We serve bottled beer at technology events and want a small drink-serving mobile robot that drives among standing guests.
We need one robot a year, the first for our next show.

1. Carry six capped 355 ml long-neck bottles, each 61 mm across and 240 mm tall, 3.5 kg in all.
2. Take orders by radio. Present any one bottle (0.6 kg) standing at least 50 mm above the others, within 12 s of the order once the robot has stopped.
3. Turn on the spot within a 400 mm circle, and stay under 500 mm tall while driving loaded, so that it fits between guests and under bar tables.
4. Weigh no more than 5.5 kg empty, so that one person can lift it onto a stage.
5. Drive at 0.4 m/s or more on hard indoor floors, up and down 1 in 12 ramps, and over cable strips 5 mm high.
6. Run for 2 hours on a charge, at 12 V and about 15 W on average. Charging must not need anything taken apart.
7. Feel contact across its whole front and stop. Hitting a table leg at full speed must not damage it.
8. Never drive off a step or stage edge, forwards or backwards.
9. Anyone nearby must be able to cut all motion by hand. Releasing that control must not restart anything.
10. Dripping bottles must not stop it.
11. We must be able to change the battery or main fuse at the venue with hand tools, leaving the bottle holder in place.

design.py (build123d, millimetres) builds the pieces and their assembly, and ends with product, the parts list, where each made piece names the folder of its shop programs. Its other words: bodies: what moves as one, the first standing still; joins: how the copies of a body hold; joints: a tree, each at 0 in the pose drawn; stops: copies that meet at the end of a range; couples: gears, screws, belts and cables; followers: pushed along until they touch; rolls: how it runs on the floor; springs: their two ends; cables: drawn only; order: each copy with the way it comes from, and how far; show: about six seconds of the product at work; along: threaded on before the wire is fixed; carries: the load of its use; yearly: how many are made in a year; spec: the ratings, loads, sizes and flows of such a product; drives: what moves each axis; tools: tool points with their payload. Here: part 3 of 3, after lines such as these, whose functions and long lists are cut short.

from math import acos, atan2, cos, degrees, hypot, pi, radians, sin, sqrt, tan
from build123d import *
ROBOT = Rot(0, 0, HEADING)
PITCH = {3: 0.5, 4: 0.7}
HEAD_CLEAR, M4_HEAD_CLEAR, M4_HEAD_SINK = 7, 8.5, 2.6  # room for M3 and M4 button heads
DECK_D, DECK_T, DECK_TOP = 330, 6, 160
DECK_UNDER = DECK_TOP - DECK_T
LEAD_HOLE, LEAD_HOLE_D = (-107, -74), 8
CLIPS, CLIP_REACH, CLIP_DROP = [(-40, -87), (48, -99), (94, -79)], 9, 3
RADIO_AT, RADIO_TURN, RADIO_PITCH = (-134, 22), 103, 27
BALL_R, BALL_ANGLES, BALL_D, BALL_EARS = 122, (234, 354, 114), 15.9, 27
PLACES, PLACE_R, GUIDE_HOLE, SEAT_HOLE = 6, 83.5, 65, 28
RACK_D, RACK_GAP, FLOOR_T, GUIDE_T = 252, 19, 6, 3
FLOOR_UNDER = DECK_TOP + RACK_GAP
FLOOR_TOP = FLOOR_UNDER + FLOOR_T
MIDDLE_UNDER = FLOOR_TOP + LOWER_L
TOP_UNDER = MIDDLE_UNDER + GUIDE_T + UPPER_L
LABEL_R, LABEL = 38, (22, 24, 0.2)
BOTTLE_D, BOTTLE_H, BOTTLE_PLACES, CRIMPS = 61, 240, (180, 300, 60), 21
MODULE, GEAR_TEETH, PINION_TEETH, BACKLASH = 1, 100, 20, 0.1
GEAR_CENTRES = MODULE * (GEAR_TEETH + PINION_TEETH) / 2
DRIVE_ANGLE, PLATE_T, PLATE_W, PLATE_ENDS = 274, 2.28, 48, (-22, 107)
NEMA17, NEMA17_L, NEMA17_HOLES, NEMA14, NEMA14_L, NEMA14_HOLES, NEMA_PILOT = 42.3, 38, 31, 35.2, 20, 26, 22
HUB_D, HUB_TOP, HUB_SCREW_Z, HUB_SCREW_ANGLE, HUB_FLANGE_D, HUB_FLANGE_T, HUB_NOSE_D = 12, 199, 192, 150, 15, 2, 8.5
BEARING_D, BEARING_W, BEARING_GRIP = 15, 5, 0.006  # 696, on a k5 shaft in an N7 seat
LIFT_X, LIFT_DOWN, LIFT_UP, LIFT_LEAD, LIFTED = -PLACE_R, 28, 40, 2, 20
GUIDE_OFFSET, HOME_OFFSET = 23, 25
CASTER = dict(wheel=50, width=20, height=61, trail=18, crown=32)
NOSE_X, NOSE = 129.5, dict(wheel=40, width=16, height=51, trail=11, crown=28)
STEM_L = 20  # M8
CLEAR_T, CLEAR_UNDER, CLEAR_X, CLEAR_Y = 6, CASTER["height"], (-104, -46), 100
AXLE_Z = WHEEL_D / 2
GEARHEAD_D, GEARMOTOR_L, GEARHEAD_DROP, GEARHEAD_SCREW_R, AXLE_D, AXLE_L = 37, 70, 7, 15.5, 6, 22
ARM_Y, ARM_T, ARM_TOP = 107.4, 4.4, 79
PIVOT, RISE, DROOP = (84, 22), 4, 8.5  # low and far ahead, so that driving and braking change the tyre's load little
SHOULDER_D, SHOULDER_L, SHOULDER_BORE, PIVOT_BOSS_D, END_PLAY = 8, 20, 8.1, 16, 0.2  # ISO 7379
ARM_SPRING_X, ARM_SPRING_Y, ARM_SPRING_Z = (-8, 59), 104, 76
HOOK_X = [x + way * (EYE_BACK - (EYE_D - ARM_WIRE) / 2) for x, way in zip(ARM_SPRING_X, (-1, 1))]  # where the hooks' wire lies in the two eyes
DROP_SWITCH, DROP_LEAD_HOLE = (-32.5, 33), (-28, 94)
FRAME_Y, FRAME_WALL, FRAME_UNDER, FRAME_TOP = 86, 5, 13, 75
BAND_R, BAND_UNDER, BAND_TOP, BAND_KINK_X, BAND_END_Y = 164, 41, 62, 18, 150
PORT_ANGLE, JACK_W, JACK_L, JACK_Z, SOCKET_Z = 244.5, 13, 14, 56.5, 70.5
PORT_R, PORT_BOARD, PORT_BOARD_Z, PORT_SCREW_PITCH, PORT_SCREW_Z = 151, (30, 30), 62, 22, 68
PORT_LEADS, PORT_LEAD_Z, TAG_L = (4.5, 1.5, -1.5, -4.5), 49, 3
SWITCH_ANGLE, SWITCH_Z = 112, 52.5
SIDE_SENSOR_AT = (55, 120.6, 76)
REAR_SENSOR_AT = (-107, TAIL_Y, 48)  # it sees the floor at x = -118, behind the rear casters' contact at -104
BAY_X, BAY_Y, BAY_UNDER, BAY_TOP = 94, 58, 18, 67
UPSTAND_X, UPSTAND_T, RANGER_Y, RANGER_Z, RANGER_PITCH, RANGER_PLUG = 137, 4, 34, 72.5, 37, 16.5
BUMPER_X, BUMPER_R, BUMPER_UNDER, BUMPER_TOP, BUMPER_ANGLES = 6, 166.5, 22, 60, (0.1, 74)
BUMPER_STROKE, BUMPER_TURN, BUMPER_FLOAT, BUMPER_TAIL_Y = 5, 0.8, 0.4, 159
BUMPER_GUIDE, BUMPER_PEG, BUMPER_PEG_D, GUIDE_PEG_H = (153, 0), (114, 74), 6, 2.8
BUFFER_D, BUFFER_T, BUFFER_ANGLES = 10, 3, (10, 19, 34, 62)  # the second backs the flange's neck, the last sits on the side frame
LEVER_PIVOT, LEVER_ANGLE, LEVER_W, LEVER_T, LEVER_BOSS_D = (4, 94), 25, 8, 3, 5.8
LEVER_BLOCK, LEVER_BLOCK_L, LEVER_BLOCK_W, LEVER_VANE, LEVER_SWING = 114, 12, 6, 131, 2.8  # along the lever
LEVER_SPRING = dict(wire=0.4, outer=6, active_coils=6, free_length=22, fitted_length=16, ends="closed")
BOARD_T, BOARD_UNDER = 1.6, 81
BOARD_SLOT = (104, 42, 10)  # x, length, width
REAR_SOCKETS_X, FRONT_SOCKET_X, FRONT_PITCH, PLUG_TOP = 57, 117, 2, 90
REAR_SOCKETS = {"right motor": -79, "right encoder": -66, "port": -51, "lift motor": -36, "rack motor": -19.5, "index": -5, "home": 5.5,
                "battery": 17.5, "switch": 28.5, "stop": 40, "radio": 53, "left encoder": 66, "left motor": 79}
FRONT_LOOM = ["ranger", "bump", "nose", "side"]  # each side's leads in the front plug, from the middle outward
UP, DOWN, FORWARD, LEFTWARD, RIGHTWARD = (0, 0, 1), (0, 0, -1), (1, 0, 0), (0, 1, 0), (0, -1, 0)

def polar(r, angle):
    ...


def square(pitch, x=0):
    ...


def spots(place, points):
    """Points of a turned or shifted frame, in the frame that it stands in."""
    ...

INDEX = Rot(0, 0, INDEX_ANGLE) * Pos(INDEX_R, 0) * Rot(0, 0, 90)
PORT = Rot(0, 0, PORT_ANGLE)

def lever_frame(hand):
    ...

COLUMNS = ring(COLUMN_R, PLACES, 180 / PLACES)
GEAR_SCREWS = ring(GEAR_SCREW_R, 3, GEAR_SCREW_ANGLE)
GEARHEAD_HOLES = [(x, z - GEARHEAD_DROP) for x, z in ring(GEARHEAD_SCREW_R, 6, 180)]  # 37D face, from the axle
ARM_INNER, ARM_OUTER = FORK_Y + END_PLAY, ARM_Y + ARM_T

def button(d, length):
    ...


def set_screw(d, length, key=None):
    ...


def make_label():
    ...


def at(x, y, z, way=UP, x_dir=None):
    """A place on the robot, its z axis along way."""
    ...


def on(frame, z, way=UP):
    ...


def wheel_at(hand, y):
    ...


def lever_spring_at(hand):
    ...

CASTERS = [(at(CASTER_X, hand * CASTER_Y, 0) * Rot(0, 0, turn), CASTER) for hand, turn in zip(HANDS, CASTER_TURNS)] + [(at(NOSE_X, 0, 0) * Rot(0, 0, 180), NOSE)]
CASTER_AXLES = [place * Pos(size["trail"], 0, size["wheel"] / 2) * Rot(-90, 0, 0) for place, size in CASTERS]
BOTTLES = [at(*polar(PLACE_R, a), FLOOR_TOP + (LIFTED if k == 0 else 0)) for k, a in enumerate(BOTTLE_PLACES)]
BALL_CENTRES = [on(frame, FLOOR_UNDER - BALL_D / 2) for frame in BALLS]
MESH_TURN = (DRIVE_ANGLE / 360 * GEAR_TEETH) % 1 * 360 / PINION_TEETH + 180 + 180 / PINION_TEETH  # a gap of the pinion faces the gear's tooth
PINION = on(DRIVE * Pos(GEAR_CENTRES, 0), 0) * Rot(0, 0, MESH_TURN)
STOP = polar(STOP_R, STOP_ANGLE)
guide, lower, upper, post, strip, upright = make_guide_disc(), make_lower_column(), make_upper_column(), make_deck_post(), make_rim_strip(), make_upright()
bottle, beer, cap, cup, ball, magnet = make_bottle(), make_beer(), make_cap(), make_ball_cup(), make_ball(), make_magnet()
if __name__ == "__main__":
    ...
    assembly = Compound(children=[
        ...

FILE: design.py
        *[at(x, y, FLOOR_TOP) * button(4, 16) for x, y in GEAR_SCREWS],  # Gear screw
        *[at(x, y, FLOOR_UNDER + M4_HEAD_SINK, DOWN) * button(4, 12) for x, y in COLUMNS],  # Column screw
        *[at(x, y, FLOOR_TOP) * lower for x, y in COLUMNS],  # Lower column
        *[at(x, y, MIDDLE_UNDER + GUIDE_T / 2 + 10) * set_screw(4, 20) for x, y in COLUMNS],  # Column stud
        *[at(0, 0, z) * guide for z in (MIDDLE_UNDER, TOP_UNDER)],  # Guide disc
        *[at(x, y, MIDDLE_UNDER + GUIDE_T) * upper for x, y in COLUMNS],  # Upper column
        *[at(x, y, TOP_UNDER + GUIDE_T) * button(4, 10) for x, y in COLUMNS],  # Top screw
        *[on(Rot(0, 0, k * 360 / PLACES) * Pos(LABEL_R, 0), TOP_UNDER + GUIDE_T) * make_label() for k in range(PLACES)],  # Place label
        *[place * bottle for place in BOTTLES],  # Bottle
        *[place * beer for place in BOTTLES],  # Beer
        *[place * Pos(0, 0, BOTTLE_H) * cap for place in BOTTLES],  # Crown cap
    ])


# ---- The product
GREEN, GREY, BLACK = "#008f4c plastic", "#9a9da4 plastic", "black plastic"


def made(name, material, finish, **more):
    return {name: {"folder": name.lower().replace(" ", "_"), "material": material, "finish": finish, **more}}


def bought(what, *names, **more):
    return {name: {"bought": what, **more} for name in names}


def screws(what, *names):
    return bought(what, *names, finish="stainless steel")


def thread(male, d, pitch, start, end):
    return {"male": male, "d": d, "pitch": pitch, "from": list(start), "to": list(end)}


def face_threads(points):
    return [thread(False, 3, PITCH[3], (x, y, 0), (x, y, -5)) for x, y in points]


def stem_thread(size):
    return [thread(True, 8, 1.25, (0, 0, size["height"]), (0, 0, size["height"] + STEM_L))]


DRIVE_UNIT = "DC gear motor 37D, 12 V 12 W, 70:1, with encoder"
RACK_UNIT = "stepper motor NEMA 17, 0.4 N m, 1.2 A, shaft 5 x 24 with a flat"
LIFT_UNIT = "stepper motor NEMA 14, 0.06 N m, 0.6 A, with lead screw 6.35 x 2 and nut"
CASTER_UNIT, NOSE_UNIT = "swivel castor 50 mm, stem M8 x 20, 25 kg", "swivel castor 40 mm, stem M8 x 20, 20 kg"
BALL_UNIT, BEER_UNIT = "ball transfer unit 5/8 inch, flanged, 10 kg", "long-neck bottle of beer, 355 ml, capped"

PIECES = {
    **made("Guide disc", "acrylic", GREEN), **made("Rack floor", "acrylic", GREEN), **made("Deck", "acrylic", GREEN), **made("Lift disc", "acrylic", GREEN),
    **made("Rim strip", "acrylic", "#d4d8d4 plastic"), **made("Caster plate", "acrylic", "clear"), **made("Upright", "acrylic", "clear"),
    **made("Lower column", "aluminium 6061-T6", "aluminium"), **made("Upper column", "aluminium 6061-T6", "aluminium"),
    **made("Deck post", "aluminium 6061-T6", "aluminium"), **made("Guide rod", "aluminium 6061-T6", "aluminium"),
    **made("Wheel hub", "aluminium 6061-T6", "aluminium"), **made("Bearing housing", "aluminium 6061-T6", "aluminium"),
    **made("Rod foot", "aluminium 6061-T6", "aluminium"), **made("Pinion", "aluminium 6061-T6", "aluminium"),
    **made("Motor plate", "aluminium 5052-H32", "aluminium"), **made("Battery door", "aluminium 5052-H32", "aluminium"),
    **made("Bumper tie", "aluminium 5052-H32", "aluminium"), **made("Motor spacer", "aluminium 6061-T6", "aluminium"),
    **made("Rack hub", "free-cutting steel 11SMnPb30", "blackened steel"), **made("Spindle", "free-cutting steel 11SMnPb30", "steel"),
    **made("Push rod", "brass C360", "brass"), **made("Rack gear", "acetal (POM)", "#6f7470 plastic"), **made("Rod bush", "acetal (POM)", BLACK),
    **made("Front frame", "PETG", GREY), **made("Right frame", "PETG", GREY), **made("Left frame", "PETG", GREY),
    **made("Right arm", "PETG", BLACK), **made("Left arm", "PETG", BLACK), **made("Wheel rim", "PETG", BLACK),
    **made("Right bumper", "PETG", BLACK), **made("Left bumper", "PETG", BLACK), **made("Right lever", "PETG", BLACK), **made("Left lever", "PETG", BLACK),
    **made("Hood", "PETG", "#303032 plastic"), **made("Index block", "PETG", BLACK), **made("Battery pad", "foam", "black foam"),
    **made("Arm spring", "stainless steel 304", "stainless steel"), **made("Lever spring", "stainless steel 304", "stainless steel"),
    **made("Main board", "FR4", "#b9b04e plastic"), **made("Port board", "FR4", "green plastic"),

    **bought(DRIVE_UNIT, "Gearmotor", finish="#55575a paint", grams=195, threads=face_threads(GEARHEAD_HOLES)), **bought(DRIVE_UNIT, "Gearmotor shaft", finish="steel", grams=10),
    **bought(RACK_UNIT, "Rack motor", finish="black paint", grams=270, threads=face_threads(square(NEMA17_HOLES))), **bought(RACK_UNIT, "Rack motor shaft", finish="steel", grams=8),
    **bought(LIFT_UNIT, "Lift motor", finish="black paint", grams=95, threads=face_threads(square(NEMA14_HOLES))), **bought(LIFT_UNIT, "Lead screw", finish="stainless steel", grams=24),
    **bought(LIFT_UNIT, "Lead nut", finish="white plastic", material="acetal (POM)", grams=4),
    **bought(CASTER_UNIT, "Caster stem", finish="zinc steel", grams=22, threads=stem_thread(CASTER)), **bought(CASTER_UNIT, "Caster fork", finish="zinc steel", grams=40),
    **bought(CASTER_UNIT, "Caster wheel", finish=BLACK, grams=34),
    **bought(NOSE_UNIT, "Nose stem", finish="zinc steel", grams=20, threads=stem_thread(NOSE)), **bought(NOSE_UNIT, "Nose fork", finish="zinc steel", grams=28),
    **bought(NOSE_UNIT, "Nose wheel", finish=BLACK, grams=18),
    **bought(BALL_UNIT, "Ball cup", finish="#77777a paint", material="steel", grams=18), **bought(BALL_UNIT, "Ball", finish="chrome", material="steel", grams=16),
    **bought("treaded rubber tyre 72 x 18", "Tyre", finish="black rubber", material="rubber", grams=21),
    **bought("NiMH battery pack 12 V 3.3 Ah, ten sub-C cells, with thermal cut-out and lead", "Battery", finish="yellow plastic", grams=620),
    **bought("Hall switch 5 V, flange mount, three leads", "Hall switch", "Drop switch", finish=BLACK, grams=3),
    **bought("slotted optical switch 5 V, three leads", "Bump switch", finish=BLACK, grams=2),
    **bought("infrared distance sensor GP2Y0A21, 5 V 30 mA, with its plug", "Ranger", finish=BLACK, grams=4),
    **bought("reflective infrared cliff sensor module, looking along its board, 20 to 100 mm, 5 V 20 mA", "Floor sensor", finish="#4f9a78 plastic", grams=2),
    **bought("Bluetooth serial module 5 V 30 mA", "Radio", finish="blue plastic", grams=5),
    **bought("DC jack 5.5 x 2.1, upright, for circuit boards, 3 A", "Charge jack", finish=BLACK, grams=3),
    **bought("mini-DIN socket, 4 pins, shielded, for circuit boards", "Serial socket", finish="#dcdcd4 paint", grams=4),
    **bought("latching stop button 16 mm, normally closed, 10 A", "Stop button", finish="red plastic", grams=18, threads=[thread(True, 16, 1, (0, 0, 0), (0, 0, -14))]),
    **bought("panel nut M16 x 1", "Stop button nut", finish=BLACK, grams=1, threads=[thread(False, 16, 1, (0, 0, 0), (0, 0, 3))]),
    **bought("SWITCH rocker", "Main switch"), **bought("nylon P-clip 3 mm", "Cable clip", finish="white plastic", material="PA6", grams=0.5),
    **bought("self-adhesive tape label 22 x 24", "Place label", finish="#5b9be0 paint", material="card", grams=0.1),
    **bought("shoulder screw ISO 7379 8 x 20, M6", "Arm pivot", finish="blackened steel", material="steel", grams=15, threads=[thread(True, 6, 1, (0, 0, -SHOULDER_L), (0, 0, -SHOULDER_L - 11))]),
    **bought("BEARING 696", "Bearing outer", "Bearing inner"), **bought("MAGNET 6x3", "Magnet", "Drop magnet", "Hood magnet"), **bought("INSERT M6x10", "Pivot insert"), **bought("FOOT 10x3", "Buffer"),
    # The pivots, the set screws and the screws in tapped metal go in with plastic-safe thread lock, which is no join here
    **screws("ISO7380 M3x6", "Bumper tie screw"), **screws("ISO7380 M3x8", "Gearmotor screw", "Wheel screw", "Ball cup screw", "Motor plate screw"),
    **screws("ISO7380 M3x10", "Home screw", "Lift motor screw"), **screws("ISO7380 M3x12", "Post screw", "Deck screw", "Clip screw", "Rack motor screw"),
    **screws("ISO7380 M3x16", "Upright screw", "Foot screw"), **screws("ISO7380 M3x20", "Index screw"), **screws("ISO4762 M3x12", "Radio screw"), **screws("ISO4762 M3x40", "Tie bolt"),
    **screws("ISO7380 M4x10", "Top screw"), **screws("ISO7380 M4x12", "Column screw"), **screws("ISO7380 M4x16", "Gear screw"), **screws("ISO7380 M4x20", "Plate bolt"), **bought("ROD M4x20", "Column stud"),
    **bought("ISO4026 M3x5", "Set screw"), **bought("ISO4026 M4x5", "Wheel set screw"), **bought("TAPPING 4.2x16", "Frame screw"),
    **bought("TAPPING 2.9x9.5", "Door screw", "Lever screw", "Bump switch screw", "Ranger screw", "Floor sensor screw", "Port screw", "Drop switch screw", "Bumper screw"),
    **bought("TAPPING 2.9x9.5", "Board screw", finish="zinc steel"),
    **bought("ISO10511 M3", "Radio nut", "Clip nut"), **bought("ISO10511 M4", "Plate nut"), **bought("ISO7040 M8", "Caster nut"),
    **bought("circlip DIN 471 18 x 1.2", "Circlip", finish="blackened steel", material="spring steel", grams=1, flexible=True),
    **bought("ISO7089 M3", "Lever washer", "Gearmotor washer", "Tie washer"), **bought("ISO7089 M4", "Plate washer"),
    **bought("large washer ISO 7093, 8.4 x 24 x 2", "Caster washer", finish="zinc steel", material="steel", grams=6),
    **bought("penny washer 3.2 x 12 x 1", "Bumper washer", finish="zinc steel", material="steel", grams=0.8),
    **bought(BEER_UNIT, "Bottle", finish="clear", material="glass", grams=223),
    **bought(BEER_UNIT, "Beer", finish="#b07a08 plastic", grams=355, prop=True), **bought(BEER_UNIT, "Crown cap", finish="white paint", grams=2, prop=True),
}


def copies(name, first, last=None):
    return [f"{name}-{k}" for k in range(first, (last or first) + 1)]


def point(x, y, z):
    return list((ROBOT * Pos(x, y, z)).position)


def hinge(name, base, place, **more):
    """A hinge about the z axis of that place; the body that it moves has its name."""
    return {"name": name, "type": "hinge", "on": base, "moves": name, "at": list(place.position), "axis": list(place.z_axis.direction), **more}


def put(names, way=UP, travel=40):
    return {"put": names if isinstance(names, list) else [names], "from": point(*way), "travel": travel}


def thread_in(names, *moves):
    """Put in along several straight moves, given from its place outward."""
    return {"put": names if isinstance(names, list) else [names], "path": [point(*move) for move in moves]}


def group(name, *steps):
    return {"group": name, "steps": list(steps)}

def first(*names):
    return {"put": list(names)}


def lead(d, colour, *points):
    """A cable through points (x, y, z) of the chassis, or (x, y, z, body)."""
    places = [Vector(point(*p[:3])) for p in points]
    ways = [(places[min(k + 1, len(places) - 1)] - places[max(k - 1, 0)]).normalized() for k in range(len(places))]
    return {"d": d, "finish": colour + " rubber", "through": [[p[3] if len(p) > 3 else "chassis", list(place), list(way)] for p, place, way in zip(points, places, ways)]}


def from_rear(socket, shift=0):
    """From a plug at the board's rear edge, out through the hood's open back."""
    y = REAR_SOCKETS[socket] + shift
    return (REAR_SOCKETS_X, y, PLUG_TOP), (REAR_SOCKETS_X - 3, y, PLUG_TOP + 7), (REAR_SOCKETS_X - 12, y, PLUG_TOP + 9)


def from_front(name, hand):
    """From that lead's pin of the front plug, down through the board's slot."""
    k = FRONT_LOOM.index(name)
    start, y = hand * (k + 1.5) * FRONT_PITCH, hand * (k + 0.5) * 2 * FRONT_PITCH
    return (FRONT_SOCKET_X, start, PLUG_TOP), ((FRONT_SOCKET_X + BOARD_SLOT[0]) / 2, (start + y) / 2, PLUG_TOP + 7), (BOARD_SLOT[0], y, PLUG_TOP), (BOARD_SLOT[0], y, BOARD_UNDER - 2)


def sided(hand, *points):
    return [(x, hand * y, *rest) for x, y, *rest in points]


def through_clip(k):
    """Rearward through that clip under the deck."""
    x, y = CLIPS[k]
    return [(x + step, y - CLIP_REACH, DECK_UNDER - CLIP_DROP) for step in (9, 4, -4, -9)]


SIDES = [(1, -1, "right"), (2, 1, "left")]  # copy number, hand, name
CASTER_NAMES = [("right caster", "Caster", 1), ("left caster", "Caster", 2), ("nose caster", "Nose", 1)]
TOP_SPEED = 720  # degrees a second at the wheels: 0.45 m/s

BODIES = {"chassis": ["Front frame-1"], "bumper": ["Bumper tie-1", "Right bumper-1", "Left bumper-1", *copies("Bumper tie screw", 1, 4)]}
JOINS = [["Upright-1", "Caster plate-1", "glue"], ["Upright-2", "Caster plate-1", "glue"], ["Battery pad-1", "Battery door-1", "glue"],
         ["Push rod-1", "Rod foot-1", "glue"], ["Rack hub-1", "Rack gear-1", "press"], ["Rod bush-1", "Deck-1", "press"],
         ["Magnet-1", "Lift disc-1", "glue"], ["Magnet-2", "Rack floor-1", "glue"], ["Main switch-1", "Left frame-1", "snap"],
         ["Charge jack-1", "Port board-1", "solder"], ["Serial socket-1", "Port board-1", "solder"],
         *([strip, "Deck-1", "glue"] for strip in copies("Rim strip", 1, 4)), *([label, "Guide disc-2", "glue"] for label in copies("Place label", 1, PLACES))]
for magnet_name, screw_name in zip(copies("Hood magnet", 1, 4), copies("Board screw", 1, 4)):
    JOINS += [[magnet_name, "Hood-1", "glue"], [magnet_name, screw_name, "magnet"]]
FOLLOWERS, SPRINGS, DRIVES, WHEELS, NOSE_STEPS, SIDE_STEPS, LEVER_STEPS, SIDE_CABLES = ([] for _ in range(8))

# A blow from ahead slides the bumper back; one on a flank turns it about its guide, with the far peg as its heel
BUMPER_HEEL = BUMPER_PEG[1] * tan(radians(BUMPER_TURN))
JOINTS = [{"name": "bumper", "type": "turn-slide", "on": "chassis", "moves": "bumper", "at": point(*BUMPER_GUIDE, BUMPER_TOP), "axis": point(-1, 0, 0), "about": UP,
           "range": {"slide": [0, BUMPER_STROKE], "turn": [-BUMPER_TURN, BUMPER_TURN]}, "after": {"bumper.slide": BUMPER_HEEL}}]
STOPS = [{"joint": "bumper.slide", "at": 0, "between": ["Right bumper-1", "Front frame-1"]}, {"joint": "bumper.slide", "at": BUMPER_STROKE, "between": ["Right bumper-1", "Buffer-1"]},
         {"joint": "bumper.turn", "at": -BUMPER_TURN, "between": ["Right bumper-1", "Buffer-4"]}, {"joint": "bumper.turn", "at": BUMPER_TURN, "between": ["Left bumper-1", "Buffer-8"]}]

for n, hand, side in SIDES:
    Side, out, inward = side.capitalize(), (0, hand, 0), (0, -hand, 0)
    arm, wheel, frame = f"{side} arm", f"{side} wheel", f"{Side} frame-1"
    motor_washers, motor_screws = (copies(name, 4 * n - 3, 4 * n) for name in ("Gearmotor washer", "Gearmotor screw"))
    wheel_screws, buffers = copies("Wheel screw", 5 * n - 4, 5 * n), copies("Buffer", 4 * n - 3, 4 * n)
    BODIES[arm] = [f"{Side} arm-1", f"Gearmotor-{n}", f"Drop magnet-{n}", *motor_washers, *motor_screws]
    BODIES[wheel] = [f"Wheel rim-{n}", f"Gearmotor shaft-{n}", f"Wheel hub-{n}", f"Wheel set screw-{n}", f"Tyre-{n}", *wheel_screws]
    BODIES[f"{side} lever"] = [f"{Side} lever-1"]
    JOINS += [[f"Tyre-{n}", f"Wheel rim-{n}", "glue"], [f"Bearing outer-{n}", "Bearing housing-1", "press"], [f"Bearing inner-{n}", "Spindle-1", "press"],
              [f"Pivot insert-{n}", frame, "press"], [f"Drop magnet-{n}", f"{Side} arm-1", "glue"],
              *([buffer, seat, "glue"] for buffer, seat in zip(buffers, ["Front frame-1"] * 3 + [frame]))]
    JOINTS += [hinge(arm, "chassis", at(PIVOT[0], hand * (ARM_INNER + ARM_OUTER) / 2, PIVOT[1], RIGHTWARD), range=[-RISE, DROOP], lifted=True),
               hinge(wheel, arm, at(0, hand * ARM_Y, AXLE_Z, LEFTWARD)),
               hinge(f"{side} lever", "chassis", on(lever_frame(hand), FRAME_TOP + LEVER_T / 2, (0, 0, -hand)), range=[0, LEVER_SWING])]  # as far as the bumper takes it; a finger can push it further
    STOPS += [{"joint": arm, "at": end, "between": [f"{Side} arm-1", frame]} for end in (-RISE, DROOP)]
    FOLLOWERS.append({"joint": f"{side} lever", "between": [f"{Side} lever-1", f"{Side} bumper-1"], "toward": -1})
    seat = lever_spring_at(hand)
    SPRINGS += [{"copy": f"Arm spring-{n}", "from": ["chassis", point(HOOK_X[0], hand * ARM_SPRING_Y, ARM_SPRING_Z)], "to": [arm, point(HOOK_X[1], hand * ARM_SPRING_Y, ARM_SPRING_Z)]},
                {"copy": f"Lever spring-{n}", "from": [f"{side} lever", list(seat.position)], "to": ["chassis", list((seat * Pos(0, 0, LEVER_SPRING["fitted_length"])).position)]}]
    DRIVES.append({"joint": wheel, "by": [f"Gearmotor-{n}", f"Gearmotor shaft-{n}"], "rated": 0.45, "peak": 1.5, "speed": TOP_SPEED})
    WHEELS.append([wheel, f"Tyre-{n}"])
    set_way = tuple((ROBOT.inverse() * wheel_at(hand, 0)).x_axis.direction)
    stick_on = [put(buffer, (*polar(1, hand * angle), 0), 8) for buffer, angle in zip(buffers, BUFFER_ANGLES)]
    NOSE_STEPS += [*stick_on[:-1], put(f"Floor sensor-{n + 2}", out, 12), put(f"Floor sensor screw-{n + 2}", out, 12)]
    SIDE_STEPS += [group(f"{side} frame", first(frame), put(f"Pivot insert-{n}", inward, 15), stick_on[-1],
                         put(f"Drop switch-{n}", out, 10), put(copies("Drop switch screw", 2 * n - 1, 2 * n), out, 12), put(f"Floor sensor-{n}", out, 15), put(f"Floor sensor screw-{n}", out, 12),
                         put(f"Floor sensor-{n + 4}", inward, 15), put(f"Floor sensor screw-{n + 4}", inward, 12)),
                   put(f"@{side} frame", out, 60), put(copies("Frame screw", 2 * n - 1, 2 * n), out, 45),
                   group(f"{side} tyre", first(f"Wheel rim-{n}"), put(f"Tyre-{n}", out, 25)),
                   group(f"{side} module", first(f"{Side} arm-1"), put(f"Drop magnet-{n}", inward, 8), put([f"Gearmotor-{n}", f"Gearmotor shaft-{n}"], inward, 35), put(motor_washers, out, 5), put(motor_screws, out, 12),
                         put(f"Wheel hub-{n}", out, 20), put(f"Wheel set screw-{n}", set_way, 10), put(f"@{side} tyre", out, 25), put(wheel_screws, out, 14)),
                   put(f"@{side} module", DOWN, 90), put(f"Arm pivot-{n}", out, 36), put(f"Arm spring-{n}", UP, 15)]
    LEVER_STEPS += [put(f"{Side} lever-1", UP, 35), put(f"Lever washer-{n}", UP, 8), put(f"Lever screw-{n}", UP, 12), put(f"Lever spring-{n}", UP, 20)]
    motor_end = hand * (ARM_Y - GEARMOTOR_L)
    for colour, shift in (("red", -2), ("black", 2)):
        SIDE_CABLES.append(lead(1.8, colour, *from_rear(f"{side} motor", shift), (25, hand * 78 + shift, 86), (-5, hand * 76 + shift, 77), (-26, hand * 58, 64 + shift), (-18, hand * 26, 46 + shift),
                                (-4, hand * 24, 36 + shift, arm), (0, motor_end, 34 + shift, arm)))
    SIDE_CABLES += [lead(3, "black", *from_rear(f"{side} encoder", -hand * 1.5), (32, hand * 60, 84), (28, hand * 44, 56), (22, hand * 22, 32), (9, hand * 23, 25, arm), (6, motor_end, 24, arm)),
                    lead(2, "red", *from_rear(f"{side} encoder", hand * 3), *sided(hand, (24, 73, 102), (-4, 83, 90), (-22, 91, 84), (*DROP_LEAD_HOLE, FRAME_TOP - 1), (-31, 93.5, 56),
                                                                                     (DROP_SWITCH[0], FRAME_Y + FRAME_WALL + 1.5, DROP_SWITCH[1] + 5.5))),
                    lead(1.8, "black", *from_front("ranger", hand), *sided(hand, (110, 4, 70), (121, 16, 62), (131, 26, 54), (138, 30, 50.5), (143, 33, 51.5), (UPSTAND_X + UPSTAND_T + 3, RANGER_Y, RANGER_Z - RANGER_PLUG))),
                    lead(1.8, "black", *from_front("bump", hand), *sided(hand, (107, 9, 67), (114, 21, 56), (121, 28, 50.5), (125, 34, 50))),
                    lead(1.8, "#1f9a9a", *from_front("nose", hand), *sided(hand, (112, 15, 71), (124, 24, 66), (131, 33, 63), (131.5, 43, 57), (130.5, 46, 46), (132, 46.5, 38), (138, 47, 32.5))),
                    lead(1.8, "#1f9a9a", *from_front("side", hand), *sided(hand, (100, 20, 73.5), (93, 34, 72.5), (91, 60, 72.5), (92, 85, 71), (89, 110, 71), (81, 120, 74),
                                                                           (SIDE_SENSOR_AT[0] + 18, SIDE_SENSOR_AT[1] + BOARD_T / 2, SIDE_SENSOR_AT[2]))),
                    lead(1.8, "#1f9a9a", *from_rear(f"{side} encoder", hand * 5.2), *sided(hand, (24, 77, 98), (-4, 89, 97), (-45, 95, 95), (-87, 96, 94), (-107, 97, 82), (-116, 101, 66),
                                                                                           (REAR_SENSOR_AT[0] - 11, REAR_SENSOR_AT[1] - 6, REAR_SENSOR_AT[2] + 4)))]

for (name, piece, n), (place, size), axle_place in zip(CASTER_NAMES, CASTERS, CASTER_AXLES):
    BODIES[name], BODIES[f"{name} wheel"] = [f"{piece} fork-{n}"], [f"{piece} wheel-{n}"]
    JOINTS += [hinge(name, "chassis", place * Pos(0, 0, size["height"] - 6)), hinge(f"{name} wheel", name, axle_place)]
    WHEELS.append([f"{name} wheel", f"{piece} wheel-{n}"])

BODIES["rack"] = ["Rack floor-1", "Rack gear-1", "Rack hub-1", "Set screw-2", "Spindle-1", "Magnet-2", *copies("Bearing inner", 1, 2), *copies("Gear screw", 1, 3), *copies("Guide disc", 1, 2),
                  *(copy for name in ("Column screw", "Lower column", "Column stud", "Upper column", "Top screw", "Place label") for copy in copies(name, 1, PLACES))]
BODIES["pinion"] = ["Pinion-1", "Rack motor shaft-1", "Set screw-1"]
BODIES["lift"] = ["Push rod-1", "Rod foot-1", "Lead nut-1", "Lift disc-1", "Magnet-1", *copies("Foot screw", 1, 3)]
BODIES["lead screw"] = ["Lead screw-1"]
# The controller turns the rack only while the home switch says that the lift is down
JOINTS += [hinge("rack", "chassis", at(0, 0, DECK_TOP - BEARING_W), after={"lift": -LIFT_DOWN}), hinge("pinion", "chassis", PINION * Pos(0, 0, DECK_TOP)),
           {"name": "lift", "type": "slide", "on": "chassis", "moves": "lift", "at": point(LIFT_X, 0, DECK_TOP), "axis": UP, "range": [-LIFT_DOWN, LIFT_UP]},
           hinge("lead screw", "chassis", at(LIFT_X, 0, CLEAR_UNDER))]
STOPS += [{"joint": "lift", "at": -LIFT_DOWN, "between": ["Lift disc-1", "Caster plate-1"]}, {"joint": "lift", "at": LIFT_UP, "between": ["Rod foot-1", "Rod bush-1"]}]
COUPLES = [{"follows": "pinion", "drive": "rack", "ratio": -GEAR_TEETH / PINION_TEETH, "between": ["Pinion-1", "Rack gear-1"]},
           {"follows": "lead screw", "drive": "lift", "ratio": -360 / LIFT_LEAD, "between": ["Lead screw-1", "Lead nut-1"], "unit": True}]
DRIVES += [{"joint": "rack", "by": ["Rack motor-1", "Rack motor shaft-1"], "rated": 1.2, "peak": 1.5, "speed": 90},
           {"joint": "lift", "by": ["Lift motor-1", "Lead screw-1"], "rated": 30, "peak": 50, "speed": 20}]

for n, (angle, bottle_place, centre) in enumerate(zip(BALL_ANGLES, BOTTLES, BALL_CENTRES), 1):
    raised = LIFTED * (n == 1)
    BODIES[f"ball {n}"], BODIES[f"bottle {n}"] = [f"Ball-{n}"], [f"Bottle-{n}", f"Beer-{n}", f"Crown cap-{n}"]
    JOINTS += [hinge(f"ball {n}", "chassis", centre * Rot(90, 0, 0)),
               {"name": f"bottle {n}", "type": "slide", "on": "rack", "moves": f"bottle {n}", "at": list(bottle_place.position), "axis": UP, "range": [-raised, LIFTED + LIFT_UP - raised], "comes_out": True}]
    FOLLOWERS.append({"joint": f"bottle {n}", "between": [f"Bottle-{n}", "Push rod-1"], "toward": -1})

PORT_OUT, SWITCH_OUT = (*polar(1, PORT_ANGLE), 0), (*polar(1, SWITCH_ANGLE), 0)
ORDER = [
    first("Front frame-1"),
    put(["Nose stem-1", "Nose fork-1", "Nose wheel-1"], DOWN), put("Caster washer-3"), put("Caster nut-3"),
    put(copies("Bump switch", 1, 2)), put(copies("Bump switch screw", 1, 4)), put(copies("Ranger", 1, 2), FORWARD), put(copies("Ranger screw", 1, 4), FORWARD),
    *NOSE_STEPS, *SIDE_STEPS,
    put("Main switch-1", SWITCH_OUT, 25),
    group("port", first("Port board-1"), put("Charge jack-1", PORT_OUT, 10), put("Serial socket-1", PORT_OUT, 10)), put("@port"), put(copies("Port screw", 1, 2), PORT_OUT, 20),
    group("push rod", first("Rod foot-1"), put("Push rod-1", UP, 15)),
    group("carriage", first("Lift disc-1"), put("Magnet-1", DOWN, 8), put("Lead nut-1", UP, 12), put("@push rod", UP, 10), put(copies("Foot screw", 1, 3), DOWN, 20)),
    group("caster frame", first("Caster plate-1"), put(copies("Upright", 1, 2), UP, 10),
          put(["Lift motor-1", "Lead screw-1"], DOWN, 95), put(copies("Lift motor screw", 1, 4), UP, 15), put("Hall switch-1", DOWN, 10), put(copies("Home screw", 1, 2), DOWN, 12),
          *(put([f"Caster stem-{n}", f"Caster fork-{n}", f"Caster wheel-{n}"], DOWN, 25) for n in (1, 2)), put(copies("Caster washer", 1, 2), UP, 20), put(copies("Caster nut", 1, 2), UP, 20),
          put("Guide rod-1", UP, 10), put("Post screw-5", DOWN, 35), put("@carriage", UP, 70)),
    put("@caster frame", (-1, 0, 0), 100), put(copies("Plate bolt", 1, 4), UP, 25), put(copies("Plate washer", 1, 4), DOWN, 10), put(copies("Plate nut", 1, 4), DOWN, 10),
    *(put(copies(name, 2 * n - 1, 2 * n), (0, hand, 0), 45) for n, hand, _ in SIDES for name in ("Tie washer", "Tie bolt")),
    group("bumper", first("Bumper tie-1"), put("Right bumper-1", DOWN, 10), put("Left bumper-1", DOWN, 10), put(copies("Bumper tie screw", 1, 4), DOWN, 40)),
    put("@bumper", UP, 70), put(copies("Bumper washer", 1, 3), UP, 25), put(copies("Bumper screw", 1, 3), UP, 30), *LEVER_STEPS,
    put("Main board-1", UP, 20), put(copies("Board screw", 1, 4), UP, 15),
    put(copies("Deck post", 1, 4), UP, 30), put(copies("Post screw", 1, 4), DOWN, 60),
    group("spindle", first("Spindle-1"), *(put([f"Bearing outer-{n}", f"Bearing inner-{n}"], UP, 60) for n in (1, 2))),
    group("rack bearing", first("Bearing housing-1"), put("@spindle", DOWN, 60)),
    group("rack drive", first("Motor plate-1"), put("@rack bearing", DOWN, 50), put(copies("Motor plate screw", 5, 7), UP, 12),
          put("Motor spacer-1", DOWN, 10), put(["Rack motor-1", "Rack motor shaft-1"], DOWN, 30), put(copies("Rack motor screw", 1, 4), UP, 15), put("Pinion-1", UP, 20),
          put("Set screw-1", (*polar(1, DRIVE_ANGLE + MESH_TURN), 0), 10)),
    group("deck", first("Deck-1"), put(copies("Rim strip", 1, 4), UP, 10), put("Rod bush-1", UP, 12), put("Circlip-1", DOWN, 5), put("@rack drive", UP, 50), put(copies("Motor plate screw", 1, 4), UP, 12),
          *(put([f"Ball cup-{n}", f"Ball-{n}"], UP, 10) for n in (1, 2, 3)), put(copies("Ball cup screw", 1, 6), UP, 20),
          put("Index block-1", UP, 10), put("Hall switch-2", UP, 10), put(copies("Index screw", 1, 2), UP, 25),
          put(copies("Radio screw", 1, 2), UP, 15), put("Radio-1", DOWN, 10), put(copies("Radio nut", 1, 2), DOWN, 10),
          put(copies("Clip screw", 1, 3), UP, 15), put(copies("Cable clip", 1, 3), DOWN, 10), put(copies("Clip nut", 1, 3), DOWN, 10),
          put("Stop button-1", UP, 35), put("Stop button nut-1", DOWN, 30)),
    put("@deck", UP, 90), put(copies("Deck screw", 1, 5), UP, 15), put(copies("Upright screw", 1, 4), UP, 20),
    group("gear", first("Rack gear-1"), put("Rack hub-1", DOWN, 35)),
    group("rack", first("Rack floor-1"), put("Magnet-2", DOWN, 8), put("@gear", DOWN, 25), put(copies("Gear screw", 1, 3), UP, 20),
          put(copies("Column screw", 1, PLACES), DOWN, 20), put(copies("Lower column", 1, PLACES), UP, 15), put(copies("Column stud", 1, PLACES), UP, 15), put("Guide disc-1", UP, 15),
          put(copies("Upper column", 1, PLACES), UP, 15), put("Guide disc-2", UP, 10), put(copies("Top screw", 1, PLACES), UP, 15), put(copies("Place label", 1, PLACES), UP, 5)),
    put("@rack", UP, 50), put("Set screw-2", (*polar(1, HUB_SCREW_ANGLE), 0), 10),
    group("hood", first("Hood-1"), put(copies("Hood magnet", 1, 4), DOWN, 10)), thread_in("@hood", (0, 0, 25), (130, 0, 0)),
    put("Battery-1", DOWN, 55), group("door", first("Battery door-1"), put("Battery pad-1", UP, 5)), put("@door", DOWN, 10), put(copies("Door screw", 1, 2), DOWN, 12),
    *(put(BODIES[f"bottle {n}"], UP, 180) for n in (1, 2, 3)),
]

PORT_BACK = PORT_R - BOARD_T
product = {
    "name": "Drink-serving mobile robot",
    "yearly": 1,
    "pieces": PIECES, "bodies": BODIES, "joins": JOINS, "joints": JOINTS, "stops": STOPS, "couples": COUPLES, "followers": FOLLOWERS, "springs": SPRINGS, "drives": DRIVES,
    "rolls": {"along": point(*FORWARD), "wheels": WHEELS},
    "tools": [{"on": "Rack floor-1", "at": point(0, 0, FLOOR_TOP), "payload_kg": 3.5}, {"on": "Push rod-1", "at": point(LIFT_X, 0, FLOOR_TOP + LIFTED), "payload_kg": 0.6}],
    "carries": [{"on": ["Rack floor-1"], "newtons": 35}],
    # Rails
    #   VBAT   12 V NiMH pack, through the 7.5 A fuse; the charge jack joins it through a diode and a 1.1 A resettable fuse (plug-in NiMH charger, 0.33 A)
    #   +12V   VBAT through the main switch; feeds the stop button, and the 5 V converter through a cut-off that opens at 10 V and closes at 11 V
    #   RUN    +12V through the stop button; feeds the coil and the contact of the 10 A relay K1
    #   VMOT   RUN through K1, 7 A peak: two H-bridges (limited to 3.2 A each) and two stepper drivers (set to 1.0 and 0.6 A a phase)
    #          K1 holds itself in, and drops with RUN or +5V; only a new start pulse closes it, after which the controller homes lift and rack
    #   +5V    converter, 1 A: controller, encoders, sensors and radio, which stay alive when the stop button is down
    # Loads and inputs, each on the socket of its name in REAR_SOCKETS, or in the front loom; no two kinds of lead have the same plug
    #   right and left motor: H-bridges U1, U2, two 0.75 mm2 leads each; their encoders: four-core leads to the controller A1
    #   rack and lift motor: stepper drivers A2, A3, four-core leads; rangers: three-core leads to A1, which also reads +12V, RUN and VMOT
    #   bump switches, six floor sensors, and the index, home and wheel-drop Hall switches: three-core leads to the expander U4 on A1's I2C bus
    #   a tilt sensor on the main board shares that bus
    #   the lift's driver A3 sleeps unless U4 wakes it for a move: the lead screw holds the bottle, and the motor stays cool on its acrylic plate
    #   radio and serial socket: A1's serial port, each through a diode
    "cables": [
        *SIDE_CABLES,
        lead(3.6, "red", *from_rear("battery"), (35, 16, 90), (36, 14, 79), (48, 13, 74), (62, 13, 73.5), (76, 13, BAY_TOP)),
        lead(3.6, "red", *from_rear("switch"), (30, 30, 94), (10, 52, 92), (-20, 84, 90), (-48, 112, 88), (-50, 126, 70), (*polar(BAND_R - 17, SWITCH_ANGLE), SWITCH_Z + 2)),
        lead(3.6, "red", *from_rear("stop"), (36, 35, 102), (26, 46, 108), (22, 110, 106), (STOP[0], STOP[1] - 6, 108), (*STOP, DECK_TOP - 32)),
        lead(3, "black", *from_rear("rack motor"), (37, -22, 110), (46, -26, 124), (80, -40, 140), (113, -60, 149), (116, -79, 151), *through_clip(2), (71, -98, 151), *through_clip(1),
             (22, -106, 144), (8, -95, 131), (*polar(GEAR_CENTRES + NEMA17 / 2, DRIVE_ANGLE), 128)),
        lead(3, "black", *from_rear("lift motor"), (30, -20, 90), (0, 4, 66), (-38, 4, 50), (LIFT_X + NEMA14 / 2, 4, 46)),
        lead(2, "black", *from_rear("home"), (10, 14, 84), (-28, 22, 58), (-50, HOME_OFFSET, 58), (LIFT_X + 12.75, HOME_OFFSET, CLEAR_UNDER - 1.5)),
        lead(3, "black", *from_rear("radio"), (20, 50, 116), (-16, 20, 136), (-30, -30, 144), (-20, -66, 149), (-19, -86, 151), *through_clip(0),
             (-100, -92, 150), (-128, -62, 149), (-134, -14, 144), (-134, 13, 143), (*RADIO_AT, DECK_UNDER - 4)),
        *(lead(1.6, colour, *from_rear("port", shift), (34, -64 + shift, 92), (18, -76 + shift, 86), (-12, -85 + shift, 80), (-40, -93 + shift, 80), (-53 - shift, -110, 81), (-58 - shift, -122, 70),
               (*spots(PORT, [(PORT_BACK - 7, pad)])[0], PORT_LEAD_Z + 5), (*spots(PORT, [(PORT_BACK, pad)])[0], PORT_LEAD_Z)) for colour, shift, pad in zip(("red", "black", "orange", "red"), (-2.6, -0.8, 1, 2.8), PORT_LEADS)),
        *(lead(1.5, colour, *from_rear("index", shift), (30, -42 + shift, 100), (-15, -72 + shift, 98), (-52, -88, 104 + shift), (-72, -84, 110 + shift), (-80, -66, 114 + shift), (-100, -60 + shift, 126),
               (LEAD_HOLE[0] + shift, LEAD_HOLE[1], 146), (LEAD_HOLE[0] + shift, LEAD_HOLE[1], 162), (-103 + shift, -62, 171), (-101 + shift, -46, 171.5), (*spots(INDEX, [(12.75, shift)])[0], 171.5))
          for colour, shift in (("red", -1.7), ("white", 0), ("black", 1.7))),
    ],
    "order": ORDER,
    "show": [
        {"move": {"lift": -LIFT_DOWN, "roll": 400}, "seconds": 1.4},
        {"move": {"bumper.slide": BUMPER_STROKE}, "seconds": 0.2},
        {"move": {"roll": 320, "bumper.slide": 0}, "seconds": 0.4},
        {"move": {"rack": -120}, "seconds": 1.4},
        {"move": {"lift": LIFT_UP}, "seconds": 3.4},
    ],
    "spec": {"grams": 4800, "volts": 12, "watts": 15, "run_hours": 2},
}
